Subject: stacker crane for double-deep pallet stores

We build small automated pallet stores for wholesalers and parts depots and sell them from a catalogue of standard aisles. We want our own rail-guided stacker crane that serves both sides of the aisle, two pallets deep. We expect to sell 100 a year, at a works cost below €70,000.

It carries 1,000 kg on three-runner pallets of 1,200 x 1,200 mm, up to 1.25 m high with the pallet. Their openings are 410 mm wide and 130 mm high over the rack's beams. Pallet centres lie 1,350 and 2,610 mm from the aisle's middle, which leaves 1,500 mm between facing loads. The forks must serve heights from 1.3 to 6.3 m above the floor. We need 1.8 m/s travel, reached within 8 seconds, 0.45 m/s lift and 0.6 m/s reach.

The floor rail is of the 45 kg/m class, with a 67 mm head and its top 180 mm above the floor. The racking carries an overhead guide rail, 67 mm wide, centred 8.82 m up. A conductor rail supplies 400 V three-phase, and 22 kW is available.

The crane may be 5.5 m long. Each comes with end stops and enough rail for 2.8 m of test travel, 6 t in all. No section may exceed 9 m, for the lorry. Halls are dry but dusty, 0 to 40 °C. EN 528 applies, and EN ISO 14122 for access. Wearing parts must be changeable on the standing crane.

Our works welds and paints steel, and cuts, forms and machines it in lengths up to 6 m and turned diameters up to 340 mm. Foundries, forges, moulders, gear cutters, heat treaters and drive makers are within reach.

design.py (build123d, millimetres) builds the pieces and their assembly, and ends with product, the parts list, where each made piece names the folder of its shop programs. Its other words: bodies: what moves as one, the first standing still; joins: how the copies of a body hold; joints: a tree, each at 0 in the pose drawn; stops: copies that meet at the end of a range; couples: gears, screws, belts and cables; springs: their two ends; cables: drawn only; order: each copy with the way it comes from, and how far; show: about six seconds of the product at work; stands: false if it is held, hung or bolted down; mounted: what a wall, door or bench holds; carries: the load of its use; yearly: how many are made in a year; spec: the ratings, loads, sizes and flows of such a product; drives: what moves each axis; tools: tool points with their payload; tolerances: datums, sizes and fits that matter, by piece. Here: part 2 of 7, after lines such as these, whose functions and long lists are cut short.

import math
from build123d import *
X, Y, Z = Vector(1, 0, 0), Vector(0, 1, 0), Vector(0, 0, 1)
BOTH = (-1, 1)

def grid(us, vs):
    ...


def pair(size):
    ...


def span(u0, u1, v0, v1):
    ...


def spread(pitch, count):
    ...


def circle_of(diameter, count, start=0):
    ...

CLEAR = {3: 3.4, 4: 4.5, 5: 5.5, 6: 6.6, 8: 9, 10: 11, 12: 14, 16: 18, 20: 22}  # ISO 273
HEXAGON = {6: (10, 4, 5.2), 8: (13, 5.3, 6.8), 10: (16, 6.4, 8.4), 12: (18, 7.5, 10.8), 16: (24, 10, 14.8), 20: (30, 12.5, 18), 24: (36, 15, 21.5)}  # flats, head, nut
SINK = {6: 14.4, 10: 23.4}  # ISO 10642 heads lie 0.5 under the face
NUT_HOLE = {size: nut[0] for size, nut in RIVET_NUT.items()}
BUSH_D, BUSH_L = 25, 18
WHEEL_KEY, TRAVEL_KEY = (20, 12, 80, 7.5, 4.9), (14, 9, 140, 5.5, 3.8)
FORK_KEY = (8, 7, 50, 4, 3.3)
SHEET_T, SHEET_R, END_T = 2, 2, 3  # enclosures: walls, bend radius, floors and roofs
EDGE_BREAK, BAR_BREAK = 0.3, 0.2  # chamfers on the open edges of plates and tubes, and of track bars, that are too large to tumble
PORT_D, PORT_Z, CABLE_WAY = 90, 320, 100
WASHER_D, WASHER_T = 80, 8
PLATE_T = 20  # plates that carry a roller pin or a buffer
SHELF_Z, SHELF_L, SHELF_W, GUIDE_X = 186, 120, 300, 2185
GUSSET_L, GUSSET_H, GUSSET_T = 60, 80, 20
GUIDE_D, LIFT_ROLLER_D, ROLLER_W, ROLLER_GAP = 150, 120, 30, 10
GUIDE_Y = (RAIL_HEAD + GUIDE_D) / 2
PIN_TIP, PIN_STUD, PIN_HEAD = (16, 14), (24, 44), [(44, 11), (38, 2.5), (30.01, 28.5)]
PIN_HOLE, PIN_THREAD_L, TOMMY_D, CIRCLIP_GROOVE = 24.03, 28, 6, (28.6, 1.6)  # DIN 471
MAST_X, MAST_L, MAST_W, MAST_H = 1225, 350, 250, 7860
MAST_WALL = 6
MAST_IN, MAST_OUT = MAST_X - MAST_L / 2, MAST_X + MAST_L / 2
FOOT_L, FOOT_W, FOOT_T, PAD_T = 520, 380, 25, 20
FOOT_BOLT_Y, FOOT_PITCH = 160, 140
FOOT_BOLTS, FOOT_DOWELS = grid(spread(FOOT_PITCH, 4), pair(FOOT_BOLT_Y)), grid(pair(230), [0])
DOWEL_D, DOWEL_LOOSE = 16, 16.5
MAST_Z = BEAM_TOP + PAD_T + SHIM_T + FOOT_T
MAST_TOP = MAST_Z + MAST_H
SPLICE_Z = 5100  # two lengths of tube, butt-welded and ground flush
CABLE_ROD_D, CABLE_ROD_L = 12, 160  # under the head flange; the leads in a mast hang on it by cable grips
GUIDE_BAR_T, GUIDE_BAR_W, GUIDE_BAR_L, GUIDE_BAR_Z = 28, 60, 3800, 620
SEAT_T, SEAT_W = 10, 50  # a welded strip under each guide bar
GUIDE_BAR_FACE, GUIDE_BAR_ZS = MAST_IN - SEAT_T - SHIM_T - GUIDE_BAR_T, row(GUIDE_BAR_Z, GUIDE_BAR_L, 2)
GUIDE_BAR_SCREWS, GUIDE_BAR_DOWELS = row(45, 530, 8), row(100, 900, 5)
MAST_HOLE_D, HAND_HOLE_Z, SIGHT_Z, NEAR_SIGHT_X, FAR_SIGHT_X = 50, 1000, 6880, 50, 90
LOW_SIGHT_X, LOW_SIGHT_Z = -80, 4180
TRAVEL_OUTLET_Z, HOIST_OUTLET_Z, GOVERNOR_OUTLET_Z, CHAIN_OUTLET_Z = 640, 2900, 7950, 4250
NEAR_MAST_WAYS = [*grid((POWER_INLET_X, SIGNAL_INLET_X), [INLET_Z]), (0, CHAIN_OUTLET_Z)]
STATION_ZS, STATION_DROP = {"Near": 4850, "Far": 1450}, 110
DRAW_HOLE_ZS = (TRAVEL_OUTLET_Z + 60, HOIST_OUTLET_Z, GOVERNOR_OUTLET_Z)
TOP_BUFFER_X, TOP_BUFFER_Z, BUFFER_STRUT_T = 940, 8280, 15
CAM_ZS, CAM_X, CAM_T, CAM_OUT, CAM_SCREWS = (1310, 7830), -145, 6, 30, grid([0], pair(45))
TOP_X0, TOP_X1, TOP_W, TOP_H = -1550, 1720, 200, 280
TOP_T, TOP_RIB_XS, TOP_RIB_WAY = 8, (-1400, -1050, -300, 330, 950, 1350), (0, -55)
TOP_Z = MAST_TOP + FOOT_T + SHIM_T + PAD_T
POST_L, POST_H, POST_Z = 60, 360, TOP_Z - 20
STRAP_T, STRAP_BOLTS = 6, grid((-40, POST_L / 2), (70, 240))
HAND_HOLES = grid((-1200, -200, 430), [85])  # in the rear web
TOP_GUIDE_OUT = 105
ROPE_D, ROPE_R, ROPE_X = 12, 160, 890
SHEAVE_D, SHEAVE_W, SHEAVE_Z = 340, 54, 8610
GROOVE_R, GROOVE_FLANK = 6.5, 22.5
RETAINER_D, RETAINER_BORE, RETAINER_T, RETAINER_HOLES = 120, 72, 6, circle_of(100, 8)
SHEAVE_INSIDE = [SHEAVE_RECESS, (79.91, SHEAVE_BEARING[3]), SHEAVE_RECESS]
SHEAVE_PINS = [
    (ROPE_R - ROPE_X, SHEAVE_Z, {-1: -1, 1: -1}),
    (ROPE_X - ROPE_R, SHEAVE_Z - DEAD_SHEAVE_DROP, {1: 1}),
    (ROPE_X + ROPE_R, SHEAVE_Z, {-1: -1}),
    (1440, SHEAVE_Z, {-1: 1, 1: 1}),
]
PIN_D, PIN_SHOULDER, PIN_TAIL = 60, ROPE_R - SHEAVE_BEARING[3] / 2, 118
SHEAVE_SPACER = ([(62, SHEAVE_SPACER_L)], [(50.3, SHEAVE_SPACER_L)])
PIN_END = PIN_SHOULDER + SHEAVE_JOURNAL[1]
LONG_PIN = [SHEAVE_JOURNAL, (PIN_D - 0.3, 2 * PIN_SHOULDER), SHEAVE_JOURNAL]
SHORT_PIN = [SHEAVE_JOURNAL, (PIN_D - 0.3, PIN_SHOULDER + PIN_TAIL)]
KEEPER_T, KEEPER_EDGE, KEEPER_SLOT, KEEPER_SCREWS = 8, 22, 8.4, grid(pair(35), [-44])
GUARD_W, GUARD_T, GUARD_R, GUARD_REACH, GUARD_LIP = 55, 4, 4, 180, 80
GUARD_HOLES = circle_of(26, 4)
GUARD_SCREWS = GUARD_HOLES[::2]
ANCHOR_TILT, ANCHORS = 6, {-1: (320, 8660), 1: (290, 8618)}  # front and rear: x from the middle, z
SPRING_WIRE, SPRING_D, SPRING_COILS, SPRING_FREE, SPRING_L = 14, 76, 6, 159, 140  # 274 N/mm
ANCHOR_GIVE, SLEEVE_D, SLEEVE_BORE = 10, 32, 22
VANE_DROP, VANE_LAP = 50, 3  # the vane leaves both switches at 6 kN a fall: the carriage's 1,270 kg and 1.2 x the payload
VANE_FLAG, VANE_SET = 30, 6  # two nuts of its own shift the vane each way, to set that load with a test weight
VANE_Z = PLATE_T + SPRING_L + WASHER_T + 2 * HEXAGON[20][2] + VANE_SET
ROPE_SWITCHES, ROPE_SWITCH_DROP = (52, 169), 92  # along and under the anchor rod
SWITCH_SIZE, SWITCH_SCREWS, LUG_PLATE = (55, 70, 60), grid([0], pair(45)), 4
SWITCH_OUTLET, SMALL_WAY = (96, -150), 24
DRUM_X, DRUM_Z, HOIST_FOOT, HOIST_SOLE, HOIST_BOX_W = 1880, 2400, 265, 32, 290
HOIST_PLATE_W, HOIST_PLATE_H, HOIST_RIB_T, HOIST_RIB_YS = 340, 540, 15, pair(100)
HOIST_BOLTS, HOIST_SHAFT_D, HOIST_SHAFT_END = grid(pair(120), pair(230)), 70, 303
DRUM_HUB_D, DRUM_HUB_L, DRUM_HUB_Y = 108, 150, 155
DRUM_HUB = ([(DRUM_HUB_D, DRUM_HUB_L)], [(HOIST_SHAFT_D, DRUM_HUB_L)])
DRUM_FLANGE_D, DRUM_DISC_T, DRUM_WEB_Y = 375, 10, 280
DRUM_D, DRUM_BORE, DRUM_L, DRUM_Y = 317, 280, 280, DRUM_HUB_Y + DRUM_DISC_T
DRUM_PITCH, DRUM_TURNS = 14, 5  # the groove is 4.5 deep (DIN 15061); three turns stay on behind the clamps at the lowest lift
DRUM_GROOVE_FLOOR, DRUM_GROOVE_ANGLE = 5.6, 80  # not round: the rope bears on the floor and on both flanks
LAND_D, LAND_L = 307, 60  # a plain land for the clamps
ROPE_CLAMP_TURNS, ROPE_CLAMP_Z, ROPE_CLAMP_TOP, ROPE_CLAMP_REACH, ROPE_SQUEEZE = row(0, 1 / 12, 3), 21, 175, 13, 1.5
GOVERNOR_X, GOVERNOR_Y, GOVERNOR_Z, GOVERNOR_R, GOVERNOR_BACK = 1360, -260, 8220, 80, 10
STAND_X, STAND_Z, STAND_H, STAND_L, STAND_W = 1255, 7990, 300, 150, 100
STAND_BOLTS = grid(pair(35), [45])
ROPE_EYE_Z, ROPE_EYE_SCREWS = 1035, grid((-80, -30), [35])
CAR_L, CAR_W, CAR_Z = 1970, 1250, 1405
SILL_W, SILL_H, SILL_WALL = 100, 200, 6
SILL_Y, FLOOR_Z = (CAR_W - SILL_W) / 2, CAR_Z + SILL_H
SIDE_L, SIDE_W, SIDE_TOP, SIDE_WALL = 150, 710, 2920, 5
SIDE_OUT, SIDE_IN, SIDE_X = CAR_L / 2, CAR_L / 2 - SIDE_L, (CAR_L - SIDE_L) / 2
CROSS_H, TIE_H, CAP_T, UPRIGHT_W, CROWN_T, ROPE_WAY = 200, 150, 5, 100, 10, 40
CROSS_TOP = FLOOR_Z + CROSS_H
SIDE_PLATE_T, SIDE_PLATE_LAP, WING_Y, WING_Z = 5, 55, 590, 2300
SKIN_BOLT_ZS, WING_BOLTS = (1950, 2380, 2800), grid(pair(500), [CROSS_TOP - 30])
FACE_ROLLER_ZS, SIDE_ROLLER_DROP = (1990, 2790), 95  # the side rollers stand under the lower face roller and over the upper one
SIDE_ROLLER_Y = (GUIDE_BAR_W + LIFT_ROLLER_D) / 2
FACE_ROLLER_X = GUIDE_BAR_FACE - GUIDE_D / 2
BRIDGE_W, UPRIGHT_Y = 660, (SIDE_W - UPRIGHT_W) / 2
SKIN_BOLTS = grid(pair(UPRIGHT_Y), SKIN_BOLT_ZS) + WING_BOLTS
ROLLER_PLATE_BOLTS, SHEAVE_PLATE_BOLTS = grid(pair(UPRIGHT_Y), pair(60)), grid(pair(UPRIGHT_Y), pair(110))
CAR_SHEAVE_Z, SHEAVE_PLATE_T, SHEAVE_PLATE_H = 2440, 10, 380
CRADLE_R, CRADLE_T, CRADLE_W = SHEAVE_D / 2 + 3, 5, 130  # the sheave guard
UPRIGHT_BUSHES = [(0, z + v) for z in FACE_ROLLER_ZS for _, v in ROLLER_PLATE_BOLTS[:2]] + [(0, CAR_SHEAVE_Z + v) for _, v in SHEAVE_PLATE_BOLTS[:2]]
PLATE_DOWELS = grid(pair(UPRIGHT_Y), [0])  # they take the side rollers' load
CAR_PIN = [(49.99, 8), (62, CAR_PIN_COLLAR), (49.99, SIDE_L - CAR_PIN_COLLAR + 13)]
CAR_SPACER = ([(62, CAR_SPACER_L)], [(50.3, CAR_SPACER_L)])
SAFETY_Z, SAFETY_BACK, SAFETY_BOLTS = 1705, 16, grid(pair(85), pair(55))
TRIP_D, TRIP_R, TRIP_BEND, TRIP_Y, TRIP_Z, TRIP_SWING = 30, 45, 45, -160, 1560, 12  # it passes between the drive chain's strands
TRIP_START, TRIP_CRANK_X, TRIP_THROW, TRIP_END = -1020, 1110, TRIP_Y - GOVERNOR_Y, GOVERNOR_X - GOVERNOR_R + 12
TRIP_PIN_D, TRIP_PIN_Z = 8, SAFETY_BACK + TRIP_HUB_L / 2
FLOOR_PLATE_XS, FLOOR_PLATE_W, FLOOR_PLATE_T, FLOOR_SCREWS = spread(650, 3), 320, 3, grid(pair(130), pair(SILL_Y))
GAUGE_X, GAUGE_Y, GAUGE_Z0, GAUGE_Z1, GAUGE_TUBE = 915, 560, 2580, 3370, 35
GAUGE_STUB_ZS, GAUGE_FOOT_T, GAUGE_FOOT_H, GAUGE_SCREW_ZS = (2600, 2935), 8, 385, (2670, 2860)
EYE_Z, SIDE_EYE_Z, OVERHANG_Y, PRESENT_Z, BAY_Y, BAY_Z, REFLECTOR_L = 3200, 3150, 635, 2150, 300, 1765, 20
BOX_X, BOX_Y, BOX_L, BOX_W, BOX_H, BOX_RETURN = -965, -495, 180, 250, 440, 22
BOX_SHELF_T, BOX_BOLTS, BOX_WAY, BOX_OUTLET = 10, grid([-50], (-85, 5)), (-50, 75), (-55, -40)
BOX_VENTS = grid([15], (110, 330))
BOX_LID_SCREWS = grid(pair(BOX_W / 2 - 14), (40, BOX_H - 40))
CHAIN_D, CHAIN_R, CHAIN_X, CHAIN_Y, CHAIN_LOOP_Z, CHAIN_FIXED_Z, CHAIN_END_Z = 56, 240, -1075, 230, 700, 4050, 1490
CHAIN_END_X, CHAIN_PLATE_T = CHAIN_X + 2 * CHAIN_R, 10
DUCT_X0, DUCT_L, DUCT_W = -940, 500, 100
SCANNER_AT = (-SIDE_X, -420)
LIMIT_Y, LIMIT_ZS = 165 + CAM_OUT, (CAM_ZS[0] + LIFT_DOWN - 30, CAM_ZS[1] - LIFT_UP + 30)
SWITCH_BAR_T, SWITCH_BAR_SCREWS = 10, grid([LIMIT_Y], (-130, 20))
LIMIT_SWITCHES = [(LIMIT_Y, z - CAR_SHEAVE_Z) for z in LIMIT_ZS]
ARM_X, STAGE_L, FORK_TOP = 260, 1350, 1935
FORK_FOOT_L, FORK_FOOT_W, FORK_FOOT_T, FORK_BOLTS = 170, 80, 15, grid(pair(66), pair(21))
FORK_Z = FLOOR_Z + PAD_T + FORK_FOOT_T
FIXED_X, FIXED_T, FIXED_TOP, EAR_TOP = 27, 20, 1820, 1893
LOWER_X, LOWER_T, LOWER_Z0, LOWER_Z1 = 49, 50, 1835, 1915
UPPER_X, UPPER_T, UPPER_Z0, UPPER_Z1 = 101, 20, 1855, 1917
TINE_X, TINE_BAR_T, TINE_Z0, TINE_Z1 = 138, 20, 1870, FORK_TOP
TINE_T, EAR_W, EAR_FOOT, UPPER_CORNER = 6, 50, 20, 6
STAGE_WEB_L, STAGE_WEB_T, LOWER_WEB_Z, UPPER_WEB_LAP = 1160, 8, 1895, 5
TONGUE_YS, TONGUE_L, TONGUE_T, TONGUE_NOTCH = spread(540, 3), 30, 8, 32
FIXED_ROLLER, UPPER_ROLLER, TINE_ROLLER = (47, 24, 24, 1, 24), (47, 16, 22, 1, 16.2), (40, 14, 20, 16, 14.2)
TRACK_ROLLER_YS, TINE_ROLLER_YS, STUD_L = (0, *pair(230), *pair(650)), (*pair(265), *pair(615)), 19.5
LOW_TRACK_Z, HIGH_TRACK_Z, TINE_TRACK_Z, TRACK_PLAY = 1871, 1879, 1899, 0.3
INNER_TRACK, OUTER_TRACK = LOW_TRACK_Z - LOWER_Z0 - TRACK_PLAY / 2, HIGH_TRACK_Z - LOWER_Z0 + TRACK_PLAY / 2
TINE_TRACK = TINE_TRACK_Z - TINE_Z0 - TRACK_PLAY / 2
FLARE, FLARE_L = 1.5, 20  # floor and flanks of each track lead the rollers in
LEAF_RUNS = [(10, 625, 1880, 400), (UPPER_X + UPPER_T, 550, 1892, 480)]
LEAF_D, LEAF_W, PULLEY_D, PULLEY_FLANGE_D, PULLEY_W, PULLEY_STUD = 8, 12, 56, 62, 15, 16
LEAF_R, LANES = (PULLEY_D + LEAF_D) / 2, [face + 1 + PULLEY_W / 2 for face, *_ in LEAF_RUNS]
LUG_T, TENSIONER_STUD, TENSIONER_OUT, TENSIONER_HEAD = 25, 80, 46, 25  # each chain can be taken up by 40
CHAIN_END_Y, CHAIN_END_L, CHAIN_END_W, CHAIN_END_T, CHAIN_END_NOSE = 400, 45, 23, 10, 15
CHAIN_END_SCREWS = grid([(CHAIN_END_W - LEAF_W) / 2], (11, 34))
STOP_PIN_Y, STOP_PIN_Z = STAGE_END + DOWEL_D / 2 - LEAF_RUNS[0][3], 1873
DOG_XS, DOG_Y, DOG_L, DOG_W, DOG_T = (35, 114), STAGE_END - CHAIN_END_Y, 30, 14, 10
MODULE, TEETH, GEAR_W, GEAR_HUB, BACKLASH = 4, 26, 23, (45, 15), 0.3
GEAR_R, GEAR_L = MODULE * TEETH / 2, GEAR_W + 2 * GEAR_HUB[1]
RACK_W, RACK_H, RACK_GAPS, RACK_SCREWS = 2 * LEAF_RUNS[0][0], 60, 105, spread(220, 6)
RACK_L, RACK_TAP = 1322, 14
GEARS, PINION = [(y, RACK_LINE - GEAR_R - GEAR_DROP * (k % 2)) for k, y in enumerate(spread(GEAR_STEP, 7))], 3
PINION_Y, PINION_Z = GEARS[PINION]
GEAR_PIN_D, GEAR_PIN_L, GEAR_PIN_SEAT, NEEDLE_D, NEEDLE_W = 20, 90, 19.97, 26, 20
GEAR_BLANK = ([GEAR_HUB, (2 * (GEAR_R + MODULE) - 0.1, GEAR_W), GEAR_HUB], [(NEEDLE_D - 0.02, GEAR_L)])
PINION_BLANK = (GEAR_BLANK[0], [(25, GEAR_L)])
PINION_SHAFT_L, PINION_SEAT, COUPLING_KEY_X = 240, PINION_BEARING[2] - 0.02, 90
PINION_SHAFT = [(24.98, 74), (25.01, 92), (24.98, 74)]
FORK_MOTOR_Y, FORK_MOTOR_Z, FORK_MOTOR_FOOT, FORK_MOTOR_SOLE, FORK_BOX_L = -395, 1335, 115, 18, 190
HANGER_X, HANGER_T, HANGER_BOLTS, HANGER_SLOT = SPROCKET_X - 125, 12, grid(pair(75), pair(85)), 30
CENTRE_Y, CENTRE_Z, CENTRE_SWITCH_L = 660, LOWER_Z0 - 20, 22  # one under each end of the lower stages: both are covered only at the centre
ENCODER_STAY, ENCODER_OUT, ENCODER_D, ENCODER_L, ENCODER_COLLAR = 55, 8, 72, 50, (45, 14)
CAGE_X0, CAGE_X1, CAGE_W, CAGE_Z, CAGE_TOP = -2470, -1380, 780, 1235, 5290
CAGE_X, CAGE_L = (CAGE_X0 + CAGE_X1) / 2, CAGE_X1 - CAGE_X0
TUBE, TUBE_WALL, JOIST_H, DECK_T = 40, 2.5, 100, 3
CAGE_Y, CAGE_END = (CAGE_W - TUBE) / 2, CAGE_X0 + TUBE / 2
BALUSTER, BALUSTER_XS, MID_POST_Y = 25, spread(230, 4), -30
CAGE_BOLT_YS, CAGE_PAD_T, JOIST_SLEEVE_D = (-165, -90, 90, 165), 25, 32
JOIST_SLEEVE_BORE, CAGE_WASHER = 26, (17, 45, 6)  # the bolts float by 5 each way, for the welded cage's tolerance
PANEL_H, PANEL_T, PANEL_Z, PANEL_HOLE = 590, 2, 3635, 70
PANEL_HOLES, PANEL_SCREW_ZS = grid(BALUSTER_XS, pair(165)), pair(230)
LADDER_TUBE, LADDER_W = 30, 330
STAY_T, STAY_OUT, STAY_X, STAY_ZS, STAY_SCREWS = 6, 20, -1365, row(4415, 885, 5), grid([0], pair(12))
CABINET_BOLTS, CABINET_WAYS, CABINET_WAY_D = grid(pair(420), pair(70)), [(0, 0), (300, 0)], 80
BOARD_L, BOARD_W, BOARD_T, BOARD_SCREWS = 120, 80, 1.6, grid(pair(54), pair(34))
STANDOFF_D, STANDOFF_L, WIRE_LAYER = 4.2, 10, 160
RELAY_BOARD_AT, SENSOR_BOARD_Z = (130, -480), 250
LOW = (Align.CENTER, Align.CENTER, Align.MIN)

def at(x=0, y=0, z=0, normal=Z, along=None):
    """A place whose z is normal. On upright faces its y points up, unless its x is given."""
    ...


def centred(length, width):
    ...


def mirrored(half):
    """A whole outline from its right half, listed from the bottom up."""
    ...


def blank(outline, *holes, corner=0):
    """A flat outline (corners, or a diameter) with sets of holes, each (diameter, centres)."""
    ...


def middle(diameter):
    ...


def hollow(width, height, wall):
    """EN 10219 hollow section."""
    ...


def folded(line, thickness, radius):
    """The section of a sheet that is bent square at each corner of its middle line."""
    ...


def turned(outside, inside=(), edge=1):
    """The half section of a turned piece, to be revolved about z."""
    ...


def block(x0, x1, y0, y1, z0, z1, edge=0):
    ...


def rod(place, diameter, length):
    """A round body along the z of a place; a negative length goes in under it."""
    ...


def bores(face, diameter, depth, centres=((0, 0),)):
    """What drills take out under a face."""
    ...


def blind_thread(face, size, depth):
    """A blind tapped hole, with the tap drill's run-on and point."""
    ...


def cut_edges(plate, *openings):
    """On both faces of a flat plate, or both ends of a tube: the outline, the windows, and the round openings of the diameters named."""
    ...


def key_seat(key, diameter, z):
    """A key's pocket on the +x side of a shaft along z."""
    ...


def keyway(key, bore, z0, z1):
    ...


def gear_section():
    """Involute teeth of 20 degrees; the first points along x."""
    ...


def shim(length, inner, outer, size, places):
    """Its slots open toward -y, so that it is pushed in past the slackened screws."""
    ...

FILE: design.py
# ======================================================================== Masts
def station_holes(normal, z):
    return [(normal, 6, [(u, z + v) for u, v in SWITCH_SCREWS]), (normal, SMALL_WAY, [(0, z - STATION_DROP)])]


# Holes: the face's normal, diameter, [(across, height above the floor)]. The guide bar is on the -x face.
SCREW_TIPS = (-X, CLEAR[12], [(0, start + z) for start, z in grid(GUIDE_BAR_ZS, GUIDE_BAR_SCREWS)])
NEAR_MAST_HOLES = [
    SCREW_TIPS,
    (X, MAST_HOLE_D, [(0, HAND_HOLE_Z)]),
    (Y, MAST_HOLE_D, [(-NEAR_SIGHT_X, SIGHT_Z), (-LOW_SIGHT_X, LOW_SIGHT_Z)]),
    (-Y, MAST_HOLE_D, NEAR_MAST_WAYS),
    *[(Y * side, 6, [(side * (STAY_X + MAST_X), z + v) for z in STAY_ZS for _, v in STAY_SCREWS]) for side in BOTH],
    (Y, 6, [(-CAM_X, z + v) for z in CAM_ZS for _, v in CAM_SCREWS]),
    *station_holes(-Y, STATION_ZS["Near"]),
]
FAR_MAST_HOLES = [
    SCREW_TIPS,
    (X, MAST_HOLE_D, grid([0], (TRAVEL_OUTLET_Z, HOIST_OUTLET_Z, GOVERNOR_OUTLET_Z))),
    (-Y, MAST_HOLE_D, [(FAR_SIGHT_X, SIGHT_Z)]),
    (X, 6, [(u, ROPE_EYE_Z + v) for u, v in ROPE_EYE_SCREWS]),
    (Y, MAST_HOLE_D, grid([0], DRAW_HOLE_ZS)),
    *station_holes(Y, STATION_ZS["Far"]),
]


def mast_tube(bottom, top, holes):
    with BuildPart() as part:
        extrude(hollow(MAST_L, MAST_W, MAST_WALL), top - bottom)
        for normal, diameter, centres in holes:
            face = at(normal.X * MAST_L / 2, normal.Y * MAST_W / 2, -bottom, normal)
            if within := [(u, z) for u, z in centres if bottom < z < top]:
                add(bores(face, diameter, MAST_WALL, within), mode=Mode.SUBTRACT)
    return part.part


def make_near_lower_mast():
    return mast_tube(MAST_Z, SPLICE_Z, NEAR_MAST_HOLES)


def make_near_upper_mast():
    return mast_tube(SPLICE_Z, MAST_TOP, NEAR_MAST_HOLES)


def make_far_lower_mast():
    return mast_tube(MAST_Z, SPLICE_Z, FAR_MAST_HOLES)


def make_far_upper_mast():
    return mast_tube(SPLICE_Z, MAST_TOP, FAR_MAST_HOLES)


def make_mast_flange():
    with BuildPart() as part:
        extrude(blank(centred(FOOT_L, FOOT_W), (CLEAR[20], FOOT_BOLTS), (DOWEL_LOOSE, FOOT_DOWELS), middle(CABLE_WAY), corner=8), FOOT_T)
        chamfer(cut_edges(part), EDGE_BREAK)
    return part.part


def make_gusset():
    with BuildPart() as part:
        extrude(blank([(0, 0), (GUSSET_L, 0), (GUSSET_L, 15), (15, GUSSET_H), (0, GUSSET_H)]), GUSSET_T)
    return part.part


def make_mast_shim():
    """Sets a mast plumb, and beds the top beam on it."""
    return shim(FOOT_L, 70, FOOT_W / 2 - FOOT_BOLT_Y, 20, spread(FOOT_PITCH, 4))


def make_cable_rod():
    with BuildPart() as part:
        Cylinder(CABLE_ROD_D / 2, CABLE_ROD_L)
    return part.part


def make_guide_bar_shim():
    """Takes up the tube's bow at each screw."""
    return shim(80, SEAT_W / 2, SEAT_W / 2, 10, [0])


def make_guide_bar_seat():
    with BuildPart() as part:
        Box(SEAT_T, SEAT_W, GUIDE_BAR_L, align=LOW)
        for diameter, zs in ((10, GUIDE_BAR_SCREWS), (DOWEL_D, GUIDE_BAR_DOWELS)):
            add(bores(at(-SEAT_T / 2, 0, 0, -X), diameter, SEAT_T, grid([0], zs)), mode=Mode.SUBTRACT)
    return part.part


def make_guide_bar():
    """Bright-drawn; its running face looks along -x. Dowels take the side rollers' load."""
    with BuildPart() as part:
        Box(GUIDE_BAR_T, GUIDE_BAR_W, GUIDE_BAR_L, align=LOW)
        with Locations(*[at(-GUIDE_BAR_T / 2, 0, z, -X) for z in GUIDE_BAR_SCREWS]):
            CounterSinkHole(CLEAR[10] / 2, SINK[10] / 2, GUIDE_BAR_T, 90)
        add(bores(at(-GUIDE_BAR_T / 2, 0, 0, -X), DOWEL_D, GUIDE_BAR_T, grid([0], GUIDE_BAR_DOWELS)), mode=Mode.SUBTRACT)
    return part.part


def make_buffer_bracket():
    with BuildPart() as part:
        extrude(blank(span(-50, MAST_IN - TOP_BUFFER_X, -85, 85), middle(12)), PLATE_T)
    return part.part


def make_buffer_strut():
    """Takes the top buffer's blow to the mast's flange."""
    with BuildPart() as part:
        extrude(blank(span(-45, 45, 0, MAST_TOP - TOP_BUFFER_Z - PLATE_T)), BUFFER_STRUT_T)
    return part.part


def make_cage_pad():
    with BuildPart() as part:
        extrude(blank(centred(400, JOIST_H - 10), (16, grid(CAGE_BOLT_YS, [0])), corner=8), CAGE_PAD_T)
        chamfer(cut_edges(part), EDGE_BREAK)
    return part.part


def make_limit_cam():
    with BuildPart() as part:
        extrude(blank([(-14, -70), (40, -70), (55, -50), (55, 50), (40, 70), (-14, 70)], (CLEAR[6], CAM_SCREWS)), CAM_T)
    return part.part


def make_cam_spacer():
    """Holds the cam clear of the side rollers."""
    with BuildPart() as part:
        extrude(blank(centred(25, 120), (CLEAR[6], CAM_SCREWS)), CAM_OUT)
    return part.part


def make_chain_bracket():
    """Holds the fixed end of the cable chain behind the near mast."""
    with BuildPart() as part:
        extrude(blank([(-90, MAST_W / 2 - CHAIN_Y), (10, MAST_W / 2 - CHAIN_Y), (45, -35), (45, 45), (-45, 45)], middle(CHAIN_D + 4)), CHAIN_PLATE_T)
    return part.part


def make_chain_driver():
    """Holds its moving end under the carriage's floor."""
    with BuildPart() as part:
        extrude(blank(span(-SIDE_IN - CHAIN_END_X, 45, -45, 45), middle(CHAIN_D + 4)), CHAIN_PLATE_T)
    return part.part


def make_governor_stand():
    with BuildPart() as part:
        extrude(hollow(STAND_L, STAND_W, SIDE_WALL), STAND_H)
        add(bores(at(0, -STAND_W / 2, 0, -Y), BUSH_D, SIDE_WALL, STAND_BOLTS), mode=Mode.SUBTRACT)
        chamfer(cut_edges(part), EDGE_BREAK)
    return part.part


def make_rope_eye():
    """Keeps the governor rope from swinging."""
    with BuildPart() as part:
        extrude(Plane.XZ * folded([(2, 55), (2, 2), (85, 2)], 4, 4), 40 - GOVERNOR_Y)
        add(bores(at(4, 0, 0, X), CLEAR[6], 4, ROPE_EYE_SCREWS), mode=Mode.SUBTRACT)
        add(bores(at(GOVERNOR_X + GOVERNOR_R - MAST_OUT, GOVERNOR_Y, 4), 24, 4), mode=Mode.SUBTRACT)
    return part.part


# ======================================================================== Top beam
def anchor_place(side):
    """On the rope's line, at the lug's face toward the rope; z points away from the rope, y up."""
    x, z = ANCHORS[side]
    return at(-side * x, side * ROPE_R, z, -X * side) * Rot(ANCHOR_TILT, 0, 0)


def rope_switches(side):
    return [anchor_place(side) * at(ROPE_R - TOP_W / 2, -ROPE_SWITCH_DROP, u, -X, Z) for u in ROPE_SWITCHES]


def top_web(side):
    """The web on the front (-1) or rear (1), with the holes for that side's keepers and switches."""
    x, z = -side * ANCHORS[side][0], ANCHORS[side][1] - TOP_Z
    pins = [(u, v - TOP_Z) for u, v, _ in SHEAVE_PINS]
    keepers = [(u + du, v - TOP_Z + dv) for u, v, sides in SHEAVE_PINS if min(sides) == side for du, dv in KEEPER_SCREWS]
    screws = [(switch * Pos(u, v)).position for switch in rope_switches(side) for u, v in SWITCH_SCREWS]
    switches = [(screw.X, screw.Z - TOP_Z) for screw in screws]
    outlet = [(x - side * SWITCH_OUTLET[0], z + SWITCH_OUTLET[1])]
    bushes = [(end + way * u, v) for end, way in zip((TOP_X0, TOP_X1), BOTH) for u, v in STRAP_BOLTS[:2]]
    with BuildPart() as part:
        extrude(blank(span(TOP_X0, TOP_X1, 0, TOP_H), (PIN_D, pins), (8, keepers), (6, switches), (SMALL_WAY, outlet), (BUSH_D + 0.4, bushes)), TOP_T)
        if side > 0:
            add(bores(at(z=TOP_T), PORT_D, TOP_T, HAND_HOLES), mode=Mode.SUBTRACT)
        chamfer(cut_edges(part), EDGE_BREAK)
    return part.part


def make_top_front_web():
    return top_web(-1)


def make_top_rear_web():
    return top_web(1)


def make_top_sole():
    with BuildPart() as part:
        extrude(blank(span(TOP_X0, TOP_X1, *pair(TOP_W / 2 - TOP_T)), (CABLE_WAY, grid(pair(MAST_X), [0]))), TOP_T)
    return part.part


def make_top_cover():
    with BuildPart() as part:
        extrude(blank(span(TOP_X0, TOP_X1, *pair(TOP_W / 2 - TOP_T))), TOP_T)
    return part.part


def make_top_rib():
    with BuildPart() as part:
        extrude(blank(centred(TOP_W - 2 * TOP_T, TOP_H - 2 * TOP_T), (CABINET_WAY_D, [TOP_RIB_WAY]), corner=12), TOP_T)
    return part.part


def make_head_pad():
    with BuildPart() as part:
        extrude(blank(centred(FOOT_L, FOOT_W), (20, FOOT_BOLTS), (DOWEL_D, FOOT_DOWELS), middle(CABLE_WAY), corner=8), PAD_T)
        chamfer(cut_edges(part), EDGE_BREAK)
    return part.part


def make_roller_post():
    with BuildPart() as part:
        extrude(hollow(POST_L, TOP_W, SIDE_WALL), POST_H)
        for side in BOTH:
            add(bores(at(0, side * TOP_W / 2, TOP_Z - POST_Z, Y * side), BUSH_D, SIDE_WALL, [(0, v) for _, v in STRAP_BOLTS[2:]]), mode=Mode.SUBTRACT)
        chamfer(cut_edges(part), EDGE_BREAK)
    return part.part


def make_post_strap():
    """Bolts a roller post to the top beam's end."""
    with BuildPart() as part:
        extrude(blank(span(-62, POST_L - 10, 45, 265), (CLEAR[12], STRAP_BOLTS), corner=8), STRAP_T)
    return part.part


def make_top_shelf():
    with BuildPart() as part:
        extrude(blank(span(-10, TOP_GUIDE_OUT + 45, *pair(SHELF_W / 2)), (PIN_HOLE, grid([TOP_GUIDE_OUT], pair(GUIDE_Y))), corner=30), PLATE_T)
        chamfer(cut_edges(part), EDGE_BREAK)
    return part.part


def make_sheave():
    root = ROPE_R - ROPE_D / 2
    with BuildPart() as part:
        revolve(turned([(SHEAVE_D, SHEAVE_W)], SHEAVE_INSIDE), Axis.Z)
        add(bores(at(z=SHEAVE_W), CLEAR[6], SHEAVE_W, RETAINER_HOLES[::2]), mode=Mode.SUBTRACT)
        apex = root + GROOVE_R - GROOVE_R / math.sin(math.radians(GROOVE_FLANK))
        mouth = (SHEAVE_D / 2 + 1 - apex) * math.tan(math.radians(GROOVE_FLANK))
        with BuildSketch(Plane.XZ) as groove:
            Polygon((apex, SHEAVE_W / 2), (SHEAVE_D / 2 + 1, SHEAVE_W / 2 - mouth), (SHEAVE_D / 2 + 1, SHEAVE_W / 2 + mouth), align=None)
            fillet(groove.vertices().sort_by(Axis.X)[0], GROOVE_R)
        revolve(axis=Axis.Z, mode=Mode.SUBTRACT)
    return part.part


def make_sheave_retainer():
    """Every second hole is tapped, so that it serves on both sides."""
    with BuildPart() as part:
        extrude(blank(RETAINER_D, middle(RETAINER_BORE), (CLEAR[6], RETAINER_HOLES[::2]), (6, RETAINER_HOLES[1::2])), RETAINER_T)
    return part.part


def top_pin(steps, ends):
    """A pin through the top beam, with a slot for its keeper and tapped ends for the guards."""
    web = PIN_END - TOP_W / 2
    with BuildPart() as part:
        revolve(turned(steps), Axis.Z)
        add(block(-PIN_D, PIN_D, -PIN_D, -KEEPER_EDGE, web - (KEEPER_T + KEEPER_SLOT) / 2, web + (KEEPER_SLOT - KEEPER_T) / 2), mode=Mode.SUBTRACT)
        for end in ends:
            add([blind_thread(end * Pos(u, v), 8, 16) for u, v in GUARD_SCREWS], mode=Mode.SUBTRACT)
    return part.part


def make_long_sheave_pin():
    return top_pin(LONG_PIN, [at(normal=-Z), at(z=2 * PIN_END)])


def make_short_sheave_pin():
    return top_pin(SHORT_PIN, [at(normal=-Z)])


def make_keeper():
    with BuildPart() as part:
        extrude(blank(span(-52, 52, -62, -KEEPER_EDGE - 0.2), (CLEAR[8], KEEPER_SCREWS), corner=4), KEEPER_T)
    return part.part


def make_sheave_spacer():
    with BuildPart() as part:
        revolve(turned(*SHEAVE_SPACER, 0.5), Axis.Z)
    return part.part


def make_rope_guard():
    """Two arms, each with a lip that keeps the rope in the groove."""
    arm = folded([(-GUARD_W / 2, GUARD_T / 2), (GUARD_REACH, GUARD_T / 2), (GUARD_REACH, -GUARD_LIP)], GUARD_T, GUARD_R)
    with BuildPart() as part:
        extrude(Plane.XZ * arm, GUARD_W / 2, both=True)
        extrude(Plane.YZ * arm, GUARD_W / 2, both=True)
        add(bores(at(z=GUARD_T), CLEAR[8], GUARD_T, GUARD_HOLES), mode=Mode.SUBTRACT)
    return part.part


def make_anchor_lug():
    with BuildPart() as part:
        extrude(blank(span(-45, ROPE_R - TOP_W / 2, -45, 45), middle(CLEAR[20])), PLATE_T)
    return part.part


def make_anchor_sleeve():
    """Guides rod and spring, and stops the rod before the spring goes solid."""
    with BuildPart() as part:
        extrude(blank(SLEEVE_D, middle(SLEEVE_BORE)), SPRING_L - HEXAGON[20][2] - ANCHOR_GIVE)
    return part.part


def make_anchor_vane():
    """Rides on the rod; its two flags cover the overload switches until the spring yields."""
    first, second = (u + VANE_LAP - VANE_Z for u in ROPE_SWITCHES)
    line = [(VANE_DROP / 2, GUARD_T / 2), (-VANE_DROP, GUARD_T / 2), (-VANE_DROP, first - VANE_FLAG)]
    with BuildPart() as part:
        extrude(Plane.YZ * folded(line, GUARD_T, GUARD_R), WASHER_D / 2, both=True)
        add(bores(at(z=GUARD_T), CLEAR[20], GUARD_T), mode=Mode.SUBTRACT)
        for notch in ((first, second - VANE_FLAG), (second, GUARD_T)):
            add(block(-10, WASHER_D, -VANE_DROP - GUARD_T, -VANE_DROP / 2, *notch), mode=Mode.SUBTRACT)
    return part.part


def make_anchor_spring():
    with BuildPart() as part:
        extrude(blank(SPRING_D, middle(SPRING_D - 2 * SPRING_WIRE)), SPRING_L)
    return part.part


# ======================================================================== Hoist
def make_hoist_plate():
    with BuildPart() as part:
        extrude(blank(centred(HOIST_PLATE_W, HOIST_PLATE_H), (20, HOIST_BOLTS), corner=10), PLATE_T)
        chamfer(cut_edges(part), EDGE_BREAK)
    return part.part


def make_hoist_rib():
    reach, half = DRUM_X - HOIST_FOOT - PLATE_T - MAST_OUT, HOIST_PLATE_H / 2 - 15
    with BuildPart() as part:
        extrude(blank([(0, -half - 150), (reach, -half), (reach, half), (0, half + 50)]), HOIST_RIB_T)
        chamfer(cut_edges(part), EDGE_BREAK)
    return part.part


def rope_clamps(hand):
    """On top of each clamp of a right-hand (1) or left-hand (-1) drum; x runs along the drum."""
    return [Rot(0, 0, hand * 360 * turns) * at(ROPE_CLAMP_TOP, 0, ROPE_CLAMP_Z, X, Z) for turns in ROPE_CLAMP_TURNS]


def groove_turn():
    root, top = ROPE_R - ROPE_D / 2, DRUM_D / 2 + 0.3
    mouth = DRUM_GROOVE_FLOOR / 2 + (top - root) * math.tan(math.radians(DRUM_GROOVE_ANGLE / 2))
    section = blank([(root, -DRUM_GROOVE_FLOOR / 2), (top, -mouth), (top, mouth), (root, DRUM_GROOVE_FLOOR / 2)])
    with BuildPart() as part:
        with BuildLine() as path:
            Helix(DRUM_PITCH, DRUM_PITCH, root)
        sweep(Plane.XZ * section, path.wire(), is_frenet=True)
    return part.part


def make_right_drum_shell():
    turn = groove_turn()
    with BuildPart() as part:
        extrude(blank(DRUM_D, middle(DRUM_BORE)), DRUM_L)
        extrude(blank(DRUM_D, middle(LAND_D)), LAND_L, mode=Mode.SUBTRACT)
        for z in range(LAND_L - DRUM_PITCH, DRUM_L + DRUM_PITCH, DRUM_PITCH):
            add(Pos(0, 0, z) * turn, mode=Mode.SUBTRACT)
        add([rod(clamp, 12, -ROPE_CLAMP_TOP / 2) for clamp in rope_clamps(1)], mode=Mode.SUBTRACT)
    return part.part


def make_left_drum_shell():
    return mirror(make_right_drum_shell(), Plane.XZ)


def make_drum_hub():
    with BuildPart() as part:
        revolve(turned(*DRUM_HUB), Axis.Z)
        add(keyway(WHEEL_KEY, HOIST_SHAFT_D, 0, DRUM_HUB_L), mode=Mode.SUBTRACT)
    return part.part


def make_drum_flange():
    with BuildPart() as part:
        extrude(blank(DRUM_FLANGE_D, middle(DRUM_HUB_D + 0.4)), DRUM_DISC_T)
        chamfer(cut_edges(part), EDGE_BREAK)
    return part.part


def make_drum_web():
    with BuildPart() as part:
        extrude(blank(DRUM_BORE - 0.4, middle(DRUM_HUB_D + 0.4), (40, circle_of(195, 4))), DRUM_DISC_T)
    return part.part


# ======================================================================== Carriage
def make_sill():
    taps = [(0, CAR_L / 2 + x + u) for x in FLOOR_PLATE_XS for u, v in FLOOR_SCREWS if v > 0]
    with BuildPart() as part:
        extrude(hollow(SILL_W, SILL_H, SILL_WALL), CAR_L)
        add(bores(at(0, SILL_H / 2, 0, Y), 6, SILL_WALL, taps), mode=Mode.SUBTRACT)
    return part.part


def make_sill_cap():
    with BuildPart() as part:
        extrude(blank(centred(SILL_W, SILL_H), (20, [(0, -60)]), corner=2 * SILL_WALL), CAP_T)
    return part.part


def make_cross_beam():
    length = CAR_W - 2 * CAP_T
    with BuildPart() as part:
        extrude(hollow(SIDE_L, CROSS_H, SIDE_WALL), length / 2, both=True)
        add(bores(at(SIDE_L / 2, 0, 0, X, Z), BUSH_D, SIDE_WALL, SAFETY_BOLTS), mode=Mode.SUBTRACT)
        add(bores(at(-SIDE_L / 2, CROSS_H / 2 - CROSS_TOP, 0, -X, Z), BUSH_D, SIDE_WALL, WING_BOLTS), mode=Mode.SUBTRACT)
    return part.part


def make_cross_cap():
    with BuildPart() as part:
        extrude(blank(centred(SIDE_L, CROSS_H), middle(6), corner=2 * SIDE_WALL), CAP_T)
    return part.part


def make_tie_beam():
    """Joins the sills, and lands on the buffers."""
    with BuildPart() as part:
        extrude(hollow(SIDE_L, TIE_H, SILL_WALL), CAR_W / 2 - SILL_W, both=True)
        add(bores(at(SIDE_L / 2, TRIP_Z - FLOOR_Z + TIE_H / 2, -TRIP_Y, X), TRIP_D + 4, SIDE_L), mode=Mode.SUBTRACT)
        add(bores(at(0, -TIE_H / 2, -SCANNER_AT[1], -Y), 6, SILL_WALL, SWITCH_SCREWS), mode=Mode.SUBTRACT)
    return part.part


def make_upright():
    with BuildPart() as part:
        extrude(hollow(SIDE_L, UPRIGHT_W, SIDE_WALL), SIDE_TOP - CROSS_TOP)
        add(bores(at(SIDE_L / 2, 0, -CROSS_TOP, X), BUSH_D, SIDE_WALL, UPRIGHT_BUSHES), mode=Mode.SUBTRACT)
        add(bores(at(-SIDE_L / 2, 0, -CROSS_TOP, -X), BUSH_D, SIDE_WALL, grid([0], SKIN_BOLT_ZS)), mode=Mode.SUBTRACT)
        add(bores(at(SIDE_L / 2, 0, -CROSS_TOP, X), DOWEL_D, SIDE_WALL, grid([0], FACE_ROLLER_ZS)), mode=Mode.SUBTRACT)
        for side in BOTH:
            face = at(GAUGE_X - SIDE_X, side * UPRIGHT_W / 2, -CROSS_TOP, Y * side)
            add(bores(face, 5, SIDE_WALL, grid([0], GAUGE_SCREW_ZS)), mode=Mode.SUBTRACT)
    return part.part


def make_thread_bush():
    """Welded flush into a tube's wall."""
    with BuildPart() as part:
        extrude(blank(BUSH_D, middle(12)), BUSH_L)
    return part.part


def make_side_plate():
    """The side frame's inner skin; its wings are the gussets. It is unbolted to change the sheave."""
    outline = mirrored([(WING_Y, -SIDE_PLATE_LAP), (WING_Y, 10), (SIDE_W / 2, WING_Z - CROSS_TOP), (SIDE_W / 2, SIDE_TOP - CROSS_TOP)])
    bolts = [(y, z - CROSS_TOP) for y, z in SKIN_BOLTS]
    with BuildPart() as part:
        with BuildSketch():
            add(blank(outline, (CLEAR[12], bolts), (50.3, [(0, CAR_SHEAVE_Z - CROSS_TOP)]), (6, [(0, PRESENT_Z - CROSS_TOP)])))
            with Locations(*[(0, z - CROSS_TOP) for z in FACE_ROLLER_ZS]):
                RectangleRounded(80, 110, 15, mode=Mode.SUBTRACT)
        extrude(amount=SIDE_PLATE_T)
        chamfer(cut_edges(part), EDGE_BREAK)
    return part.part

def make_crown_plate():
    """Notched to let the upper side rollers' pins out."""
    ropes, eyes = grid([ROPE_X - SIDE_X], pair(ROPE_R)), grid([0], pair(UPRIGHT_Y))
    with BuildPart() as part:
        with BuildSketch():
            add(blank(span(-SIDE_L / 2 - SIDE_PLATE_T, SIDE_L / 2, *pair(SIDE_W / 2)), (ROPE_WAY, ropes), (12, eyes), corner=5))
            with Locations(*grid([SIDE_L / 2], pair(SIDE_ROLLER_Y))):
                RectangleRounded(86, 28, 5, mode=Mode.SUBTRACT)
        extrude(amount=CROWN_T)
        chamfer(cut_edges(part, ROPE_WAY), EDGE_BREAK)
    return part.part


def make_roller_plate():
    """A side roller slides out of its slot along the guide bar, so it can be changed on the standing crane."""
    edge = -SIDE_ROLLER_DROP - 35
    with BuildPart() as part:
        with BuildSketch():
            add(blank(span(*pair(BRIDGE_W / 2), edge, 85), (CLEAR[12], ROLLER_PLATE_BOLTS), (DOWEL_D, PLATE_DOWELS), corner=10))
            add(blank(span(-80, ROLLER_GAP + ROLLER_W / 2, -60, 60), corner=8), mode=Mode.SUBTRACT)
            for y in pair(SIDE_ROLLER_Y):
                SlotCenterPoint((y, edge), (y, -SIDE_ROLLER_DROP), PIN_STUD[0] + 0.3, mode=Mode.SUBTRACT)
        extrude(amount=PLATE_T)
        chamfer(cut_edges(part), EDGE_BREAK)
    return part.part


def make_roller_lug():
    with BuildPart() as part:
        extrude(blank([(-35, -30), (SIDE_OUT - FACE_ROLLER_X, -55), (SIDE_OUT - FACE_ROLLER_X, 55), (-35, 30)], middle(PIN_HOLE)), PLATE_T)
    return part.part


def make_sheave_plate():
    with BuildPart() as part:
        extrude(blank(centred(BRIDGE_W, SHEAVE_PLATE_H), (CLEAR[12], SHEAVE_PLATE_BOLTS), middle(50.3), (6, SWITCH_BAR_SCREWS), corner=10), SHEAVE_PLATE_T)
        chamfer(cut_edges(part), EDGE_BREAK)
    return part.part


def make_sheave_guard():
    """Wraps the sheave's lower half, so that a slack rope stays in its groove."""
    with BuildPart() as part:
        revolve(Plane.XZ * blank(span(CRADLE_R, CRADLE_R + CRADLE_T, 0, CRADLE_W)), Axis.Z, 180)
    return part.part


def make_switch_bar():
    taps = [(u, v + dv) for u, v in LIMIT_SWITCHES for _, dv in SWITCH_SCREWS]
    outline = span(LIMIT_Y - 28, LIMIT_Y + 28, taps[0][1] - 12, taps[-1][1] + 12)
    with BuildPart() as part:
        extrude(blank(outline, (6, taps), (CLEAR[6], SWITCH_BAR_SCREWS), corner=5), SWITCH_BAR_T)
        chamfer(cut_edges(part), EDGE_BREAK)
    return part.part


def make_carriage_pin():
    with BuildPart() as part:
        revolve(turned(CAR_PIN), Axis.Z)
    return part.part


def make_carriage_spacer():
    with BuildPart() as part:
        revolve(turned(*CAR_SPACER, 0.5), Axis.Z)
    return part.part


def make_floor_plate():
    with BuildPart() as part:
        extrude(blank(centred(FLOOR_PLATE_W, CAR_W - 20), (CLEAR[6], FLOOR_SCREWS), corner=5), FLOOR_PLATE_T)
        chamfer(cut_edges(part), EDGE_BREAK)
    return part.part


def make_middle_floor_plate():
    """Carries the two bay sensors."""
    with BuildPart() as part:
        add(make_floor_plate())
        with Locations(*grid([0], pair(BAY_Y))), Locations(*SWITCH_SCREWS):
            Hole(NUT_HOLE[6] / 2)
    return part.part


def make_motor_hanger():
    """The motor slides in its slots to tension the drive chain."""
    with BuildPart() as part:
        with BuildSketch():
            add(blank(span(-105, 105, SILL_W - CAR_W / 2 - FORK_MOTOR_Y, 125)))
            with Locations(*HANGER_BOLTS):
                SlotCenterToCenter(HANGER_SLOT, CLEAR[12], 90, mode=Mode.SUBTRACT)
        extrude(amount=HANGER_T)
    return part.part


def make_cable_duct():
    with BuildPart() as part:
        extrude(hollow(DUCT_W, DUCT_W, 3), DUCT_L)
        chamfer(cut_edges(part), EDGE_BREAK)
    return part.part


def make_trip_shaft():
    """Pinned to both safety gears; the governor rope pulls square on its level crank. It is stiff, so that this pull doesn't cock their hubs."""
    elbow = TRIP_CRANK_X + TRIP_THROW / math.tan(math.radians(TRIP_BEND))
    with BuildPart() as part:
        with BuildLine():
            FilletPolyline((TRIP_START, 0), (TRIP_CRANK_X, 0), (elbow, TRIP_THROW), (TRIP_END, TRIP_THROW), radius=TRIP_R)
        with BuildSketch(Plane.YZ.offset(TRIP_START)):
            Circle(TRIP_D / 2)
        sweep()
        with Locations(*grid(pair(SIDE_OUT + TRIP_PIN_Z), [0])):
            Hole(TRIP_PIN_D / 2)
    return part.part


def make_gauge_leg():
    with BuildPart() as part:
        extrude(hollow(GAUGE_TUBE, GAUGE_TUBE, TUBE_WALL), GAUGE_Z1 - GAUGE_TUBE - GAUGE_Z0)
        add(bores(at(GAUGE_TUBE / 2, 0, EYE_Z - GAUGE_Z0, X), NUT_HOLE[6], TUBE_WALL), mode=Mode.SUBTRACT)
        add(bores(at(0, GAUGE_TUBE / 2, SIDE_EYE_Z - GAUGE_Z0, Y), NUT_HOLE[6], GAUGE_TUBE), mode=Mode.SUBTRACT)
        chamfer(cut_edges(part), EDGE_BREAK)
    return part.part


def make_gauge_bar():
    with BuildPart() as part:
        extrude(hollow(GAUGE_TUBE, GAUGE_TUBE, TUBE_WALL), GAUGE_X + GAUGE_TUBE / 2, both=True)
        chamfer(cut_edges(part), EDGE_BREAK)
    return part.part


def make_gauge_stub():
    with BuildPart() as part:
        extrude(hollow(25, 25, 2), GAUGE_Y - GAUGE_TUBE / 2 - SIDE_W / 2 - GAUGE_FOOT_T)
    return part.part


def make_gauge_foot():
    with BuildPart() as part:
        extrude(blank(span(-25, 25, -5, GAUGE_FOOT_H), (CLEAR[5], [(0, z - GAUGE_Z0) for z in GAUGE_SCREW_ZS]), corner=5), GAUGE_FOOT_T)
        chamfer(cut_edges(part), EDGE_BREAK)
    return part.part


def make_box_shelf():
    with BuildPart() as part:
        extrude(blank(centred(BOX_L + 10, BOX_W), (8, BOX_BOLTS), (CHAIN_D + 4, [BOX_WAY]), (MAST_HOLE_D, [BOX_OUTLET]), corner=5), BOX_SHELF_T)
    return part.part


def make_box_shell(edge=EDGE_BREAK):
    """Open toward -x, where two returns take the lid. The edges of the opening and of the vents are broken."""
    u, v = (BOX_L - SHEET_T) / 2, (BOX_W - SHEET_T) / 2
    line = [(-u, BOX_RETURN - v), (-u, -v), (u, -v), (u, v), (-u, v), (-u, v - BOX_RETURN)]
    with BuildPart() as part:
        extrude(folded(line, SHEET_T, SHEET_R), BOX_H)
        add(bores(at(-BOX_L / 2, 0, 0, -X), NUT_HOLE[4], SHEET_T, BOX_LID_SCREWS), mode=Mode.SUBTRACT)
        add(bores(at(BOX_L / 2, 0, SENSOR_BOARD_Z, X), STANDOFF_D, SHEET_T, BOARD_SCREWS), mode=Mode.SUBTRACT)
        with BuildSketch(Plane.XZ.offset(BOX_W / 2)):
            with Locations(*BOX_VENTS), GridLocations(0, 14, 1, 7):
                SlotOverall(75, 8)
        extrude(amount=-SHEET_T, mode=Mode.SUBTRACT)
        if edge:
            lips = part.edges().filter_by(Axis.Z).filter_by_position(Axis.Y, *pair(v - BOX_RETURN + 1))
            vents = part.faces().sort_by(Axis.Y)[0].inner_wires().edges()
            chamfer([*lips, *vents], edge)
    return part.part


def make_box_floor():
    with BuildPart() as part:
        extrude(blank(centred(BOX_L, BOX_W), (CLEAR[8], BOX_BOLTS), (CHAIN_D + 4, [BOX_WAY]), (MAST_HOLE_D, [BOX_OUTLET]), corner=4), END_T)
    return part.part


def make_box_roof():
    with BuildPart() as part:
        extrude(blank(centred(BOX_L, BOX_W), corner=4), END_T)
    return part.part


def make_box_lid():
    with BuildPart() as part:
        extrude(blank(span(*pair(BOX_W / 2 - 3), 0, BOX_H), (CLEAR[4], BOX_LID_SCREWS), corner=4), SHEET_T)
        chamfer(cut_edges(part), EDGE_BREAK)
    return part.part


# ======================================================================== Forks
def make_fork_pad():
    with BuildPart() as part:
        extrude(blank(centred(FORK_FOOT_L, FORK_FOOT_W), (12, FORK_BOLTS), corner=5), PAD_T)
    return part.part


def make_fork_foot():
    with BuildPart() as part:
        extrude(blank(centred(FORK_FOOT_L, FORK_FOOT_W), (CLEAR[12], FORK_BOLTS), corner=5), FORK_FOOT_T)
    return part.part


def make_fixed_stage_plate():
    """Each roller stands on an ear. Of wear plate, so that the studs' seats keep their grip."""
    holes = [
        (FIXED_ROLLER[2], grid(TRACK_ROLLER_YS, [LOW_TRACK_Z])),
        (GEAR_PIN_SEAT, GEARS[:PINION] + GEARS[PINION + 1:]),
        (PINION_SEAT, [GEARS[PINION]]),
        (6, [*grid(pair(CENTRE_Y), [CENTRE_Z]), (PINION_Y, PINION_Z - ENCODER_STAY)]),
    ]
    ear = mirrored([(EAR_W / 2 + EAR_FOOT, FIXED_TOP), (EAR_W / 2, EAR_TOP)])
    top = [(y + u, z) for y in sorted(TRACK_ROLLER_YS, reverse=True) for u, z in ear]
    with BuildPart() as part:
        extrude(Pos(0, -FORK_Z) * blank(grid(pair(STAGE_L / 2), [FORK_Z]) + top[1:-1], *holes, corner=10), FIXED_T)
        chamfer(cut_edges(part), EDGE_BREAK)
    return part.part


def make_fixed_stage_end():
    """Ties the two plates under the foremost rollers."""
    with BuildPart() as part:
        extrude(blank(span(*pair(FIXED_X), 0, FIXED_TOP - FORK_Z)), FORK_FOOT_T)
    return part.part


def track(roller):
    """What a roller's groove takes out under z = 0, along x."""
    half, depth, mouth = (roller[0] + TRACK_PLAY) / 2, roller[4], STAGE_L / 2
    throat = mouth - FLARE_L
    with BuildPart() as part:
        extrude(blank(mirrored([(throat, -half), (mouth, -half - FLARE), (mouth, half + FLARE), (throat, half)])), -depth - FLARE)
        extrude(Plane.XZ * blank(mirrored([(throat, -depth), (mouth, -depth - FLARE), (mouth, 0)])), roller[0], both=True, mode=Mode.INTERSECT)
    return part.part


def make_lower_stage_bar():
    """The fixed stage's rollers run in the groove of its inner face, the upper stage's in that of its outer face."""
    with BuildPart() as part:
        extrude(blank(span(*pair(STAGE_L / 2), 0, LOWER_Z1 - LOWER_Z0)), LOWER_T)
        chamfer(part.edges(), BAR_BREAK)
        add([at(0, INNER_TRACK, 0, -Z) * track(FIXED_ROLLER), at(0, OUTER_TRACK, LOWER_T) * track(UPPER_ROLLER)], mode=Mode.SUBTRACT)
    return part.part


def make_lower_stage_web():
    with BuildPart() as part:
        extrude(blank(centred(2 * LOWER_X, STAGE_WEB_L), (CLEAR[8], grid([0], RACK_SCREWS))), STAGE_WEB_T)
    return part.part


def make_rack():
    """Along x, its back on z = 0 and its teeth up. Its flanks carry the lower stage's chain rollers and stop pins."""
    slope, line, (_, pulley_y, pulley_z, _) = math.tan(math.radians(20)), RACK_H - MODULE, LEAF_RUNS[0]
    half = (math.pi * MODULE + BACKLASH) / 4
    gap = mirrored([(half + MODULE * slope, RACK_H), (half - 1.25 * MODULE * slope, line - 1.25 * MODULE)])
    teeth = [(u - x, v) for x in spread(math.pi * MODULE, RACK_GAPS) for u, v in gap]
    with BuildPart() as part:
        extrude(Plane.XZ * blank([(-RACK_L / 2, RACK_H), (-RACK_L / 2, 0), (RACK_L / 2, 0), (RACK_L / 2, RACK_H), *teeth]), -RACK_W)
        add([blind_thread(at(x, RACK_W / 2, 0, -Z), 8, RACK_TAP) for x in RACK_SCREWS], mode=Mode.SUBTRACT)
        for diameter, y, z in ((PULLEY_STUD, pulley_y, pulley_z), (DOWEL_D, STOP_PIN_Y, STOP_PIN_Z)):
            add(bores(at(normal=-Y), diameter, RACK_W, grid(pair(y), [LOWER_WEB_Z - z])), mode=Mode.SUBTRACT)
    return part.part


def make_upper_stage_bar():
    _, pulley_y, pulley_z, _ = LEAF_RUNS[1]
    holes = [(UPPER_ROLLER[2], grid(TRACK_ROLLER_YS, [HIGH_TRACK_Z])), (TINE_ROLLER[2], grid(TINE_ROLLER_YS, [TINE_TRACK_Z])), (PULLEY_STUD, [(-pulley_y, pulley_z)])]
    with BuildPart() as part:
        extrude(Pos(0, -UPPER_Z0) * blank(span(*pair(STAGE_L / 2), UPPER_Z0, UPPER_Z1), *holes, corner=UPPER_CORNER), UPPER_T)
        with Locations(*grid(TONGUE_YS, [UPPER_Z1 - UPPER_Z0 + STAGE_WEB_T / 2])):
            Box(TONGUE_L, STAGE_WEB_T, TONGUE_T, align=LOW)
    return part.part


def chain_ends(run):
    """Where the two chains of a run end, in the stage that they drive; x points toward the dog."""
    hand = 1 if DOG_XS[run] > LANES[run] else -1
    return [at(side * LANES[run], side * CHAIN_END_Y, LEAF_RUNS[run][2] + LEAF_R, Z * hand, X * side * hand) for side in BOTH]


def chain_end_screws(run):
    screws = [(end * Pos(u, v)).position for end in chain_ends(run) for u, v in CHAIN_END_SCREWS]
    return [(screw.X, screw.Y) for screw in screws]


def stage_deck(width, length, thickness, run):
    with BuildPart() as part:
        extrude(blank(centred(width, length)), thickness)
        with Locations(*[(x, y, thickness) for x, y in chain_end_screws(run)]):
            CounterSinkHole(CLEAR[6] / 2, SINK[6] / 2, thickness, 90)
    return part.part


def make_upper_stage_web():
    """Lies on both bars; their tongues seat on the floors of its notches."""
    edge = UPPER_X + UPPER_WEB_LAP
    with BuildPart() as part:
        add(stage_deck(2 * edge, STAGE_WEB_L, STAGE_WEB_T, 0))
        with Locations(*grid(pair(edge), TONGUE_YS)):
            Box(2 * UPPER_WEB_LAP, TONGUE_NOTCH, STAGE_WEB_T, align=LOW, mode=Mode.SUBTRACT)
        chamfer(cut_edges(part), EDGE_BREAK)
    return part.part


def make_tine():
    """The top stage's deck lies between its bars; the seams are ground flush."""
    return stage_deck(2 * TINE_X, STAGE_L, TINE_T, 1)


def make_tine_bar():
    """The rollers' side pads guide the tine by the floor of its groove."""
    with BuildPart() as part:
        extrude(blank(span(*pair(STAGE_L / 2), 0, TINE_Z1 - TINE_Z0)), TINE_BAR_T)
        chamfer(part.edges(), BAR_BREAK)
        add(at(0, TINE_TRACK, 0, -Z) * track(TINE_ROLLER), mode=Mode.SUBTRACT)
    return part.part


def make_fork_gear():
    with BuildPart() as part:
        revolve(turned(*GEAR_BLANK, 0.5), Axis.Z)
        extrude(gear_section(), GEAR_L, mode=Mode.INTERSECT)
    return part.part


def make_fork_pinion():
    with BuildPart() as part:
        revolve(turned(*PINION_BLANK, 0.5), Axis.Z)
        extrude(gear_section(), GEAR_L, mode=Mode.INTERSECT)
        add(keyway(FORK_KEY, 25, 0, GEAR_L), mode=Mode.SUBTRACT)
    return part.part


def make_pinion_shaft():
    with BuildPart() as part:
        revolve(turned(PINION_SHAFT), Axis.Z)
        add([key_seat(FORK_KEY, 25, PINION_SHAFT_L / 2 + z) for z in spread(COUPLING_KEY_X, 3)], mode=Mode.SUBTRACT)
    return part.part


def chain_lug(outline, run, foot):
    """x counts from the arm's middle, y from the lug's foot."""
    with BuildPart() as part:
        extrude(blank(outline, (CLEAR[6], [(LANES[run], LEAF_RUNS[run][2] - LEAF_R - foot)])), LUG_T)
    return part.part


def make_fixed_chain_lug():
    """Also the lower stage's stop: 170 MPa when the torque limiter slips."""
    return chain_lug(span(RACK_W / 2 + 1.5, FIXED_X + FIXED_T, 0, STOP_PIN_Z + 12 - FIXED_TOP), 0, FIXED_TOP)


def make_lower_chain_lug():
    """Reaches under the upper stage's bar."""
    root, (inner, outer) = LOWER_X + LOWER_T, (LANES[1] + u for u in pair(7))
    return chain_lug([(root, 0), (outer, 0), (outer, 36), (inner, 36), (inner, 16), (root, 16)], 1, LOWER_Z0)


def make_stop_dog():
    with BuildPart() as part:
        extrude(blank(span(*pair(DOG_W / 2), -DOG_L, 0)), DOG_T)
    return part.part


# ======================================================================== Cage and ladders
def make_cage_post():
    with BuildPart() as part:
        extrude(hollow(TUBE, TUBE, TUBE_WALL), CAGE_TOP - CAGE_Z)
        add(bores(at(0, TUBE / 2, PANEL_Z - CAGE_Z, Y), NUT_HOLE[6], TUBE_WALL, grid([0], PANEL_SCREW_ZS)), mode=Mode.SUBTRACT)
        chamfer(cut_edges(part), EDGE_BREAK)
    return part.part


def make_long_bar():
    with BuildPart() as part:
        extrude(hollow(TUBE, TUBE, TUBE_WALL), CAGE_L / 2 - TUBE, both=True)
    return part.part


def make_cross_bar():
    with BuildPart() as part:
        extrude(hollow(TUBE, TUBE, TUBE_WALL), CAGE_W / 2 - TUBE, both=True)
    return part.part


def make_half_bar():
    with BuildPart() as part:
        extrude(hollow(TUBE, LADDER_TUBE, TUBE_WALL), CAGE_Y - MID_POST_Y - TUBE)
    return part.part


def make_long_joist():
    with BuildPart() as part:
        extrude(hollow(TUBE, JOIST_H, 3), CAGE_L / 2 - TUBE, both=True)
        chamfer(cut_edges(part), EDGE_BREAK)
    return part.part


def make_cross_joist():
    with BuildPart() as part:
        extrude(hollow(TUBE, JOIST_H, 3), CAGE_W / 2 - TUBE, both=True)
        chamfer(cut_edges(part), EDGE_BREAK)
    return part.part


def make_mast_joist():
    with BuildPart() as part:
        extrude(hollow(TUBE, JOIST_H, 5), CAGE_W / 2 - TUBE, both=True)
        add(bores(at(TUBE / 2, 0, 0, X), JOIST_SLEEVE_D, TUBE, grid([0], CAGE_BOLT_YS)), mode=Mode.SUBTRACT)
    return part.part


def make_joist_sleeve():
    """Keeps a bolt from crushing the joist."""
    with BuildPart() as part:
        extrude(blank(JOIST_SLEEVE_D, middle(JOIST_SLEEVE_BORE)), TUBE)
    return part.part
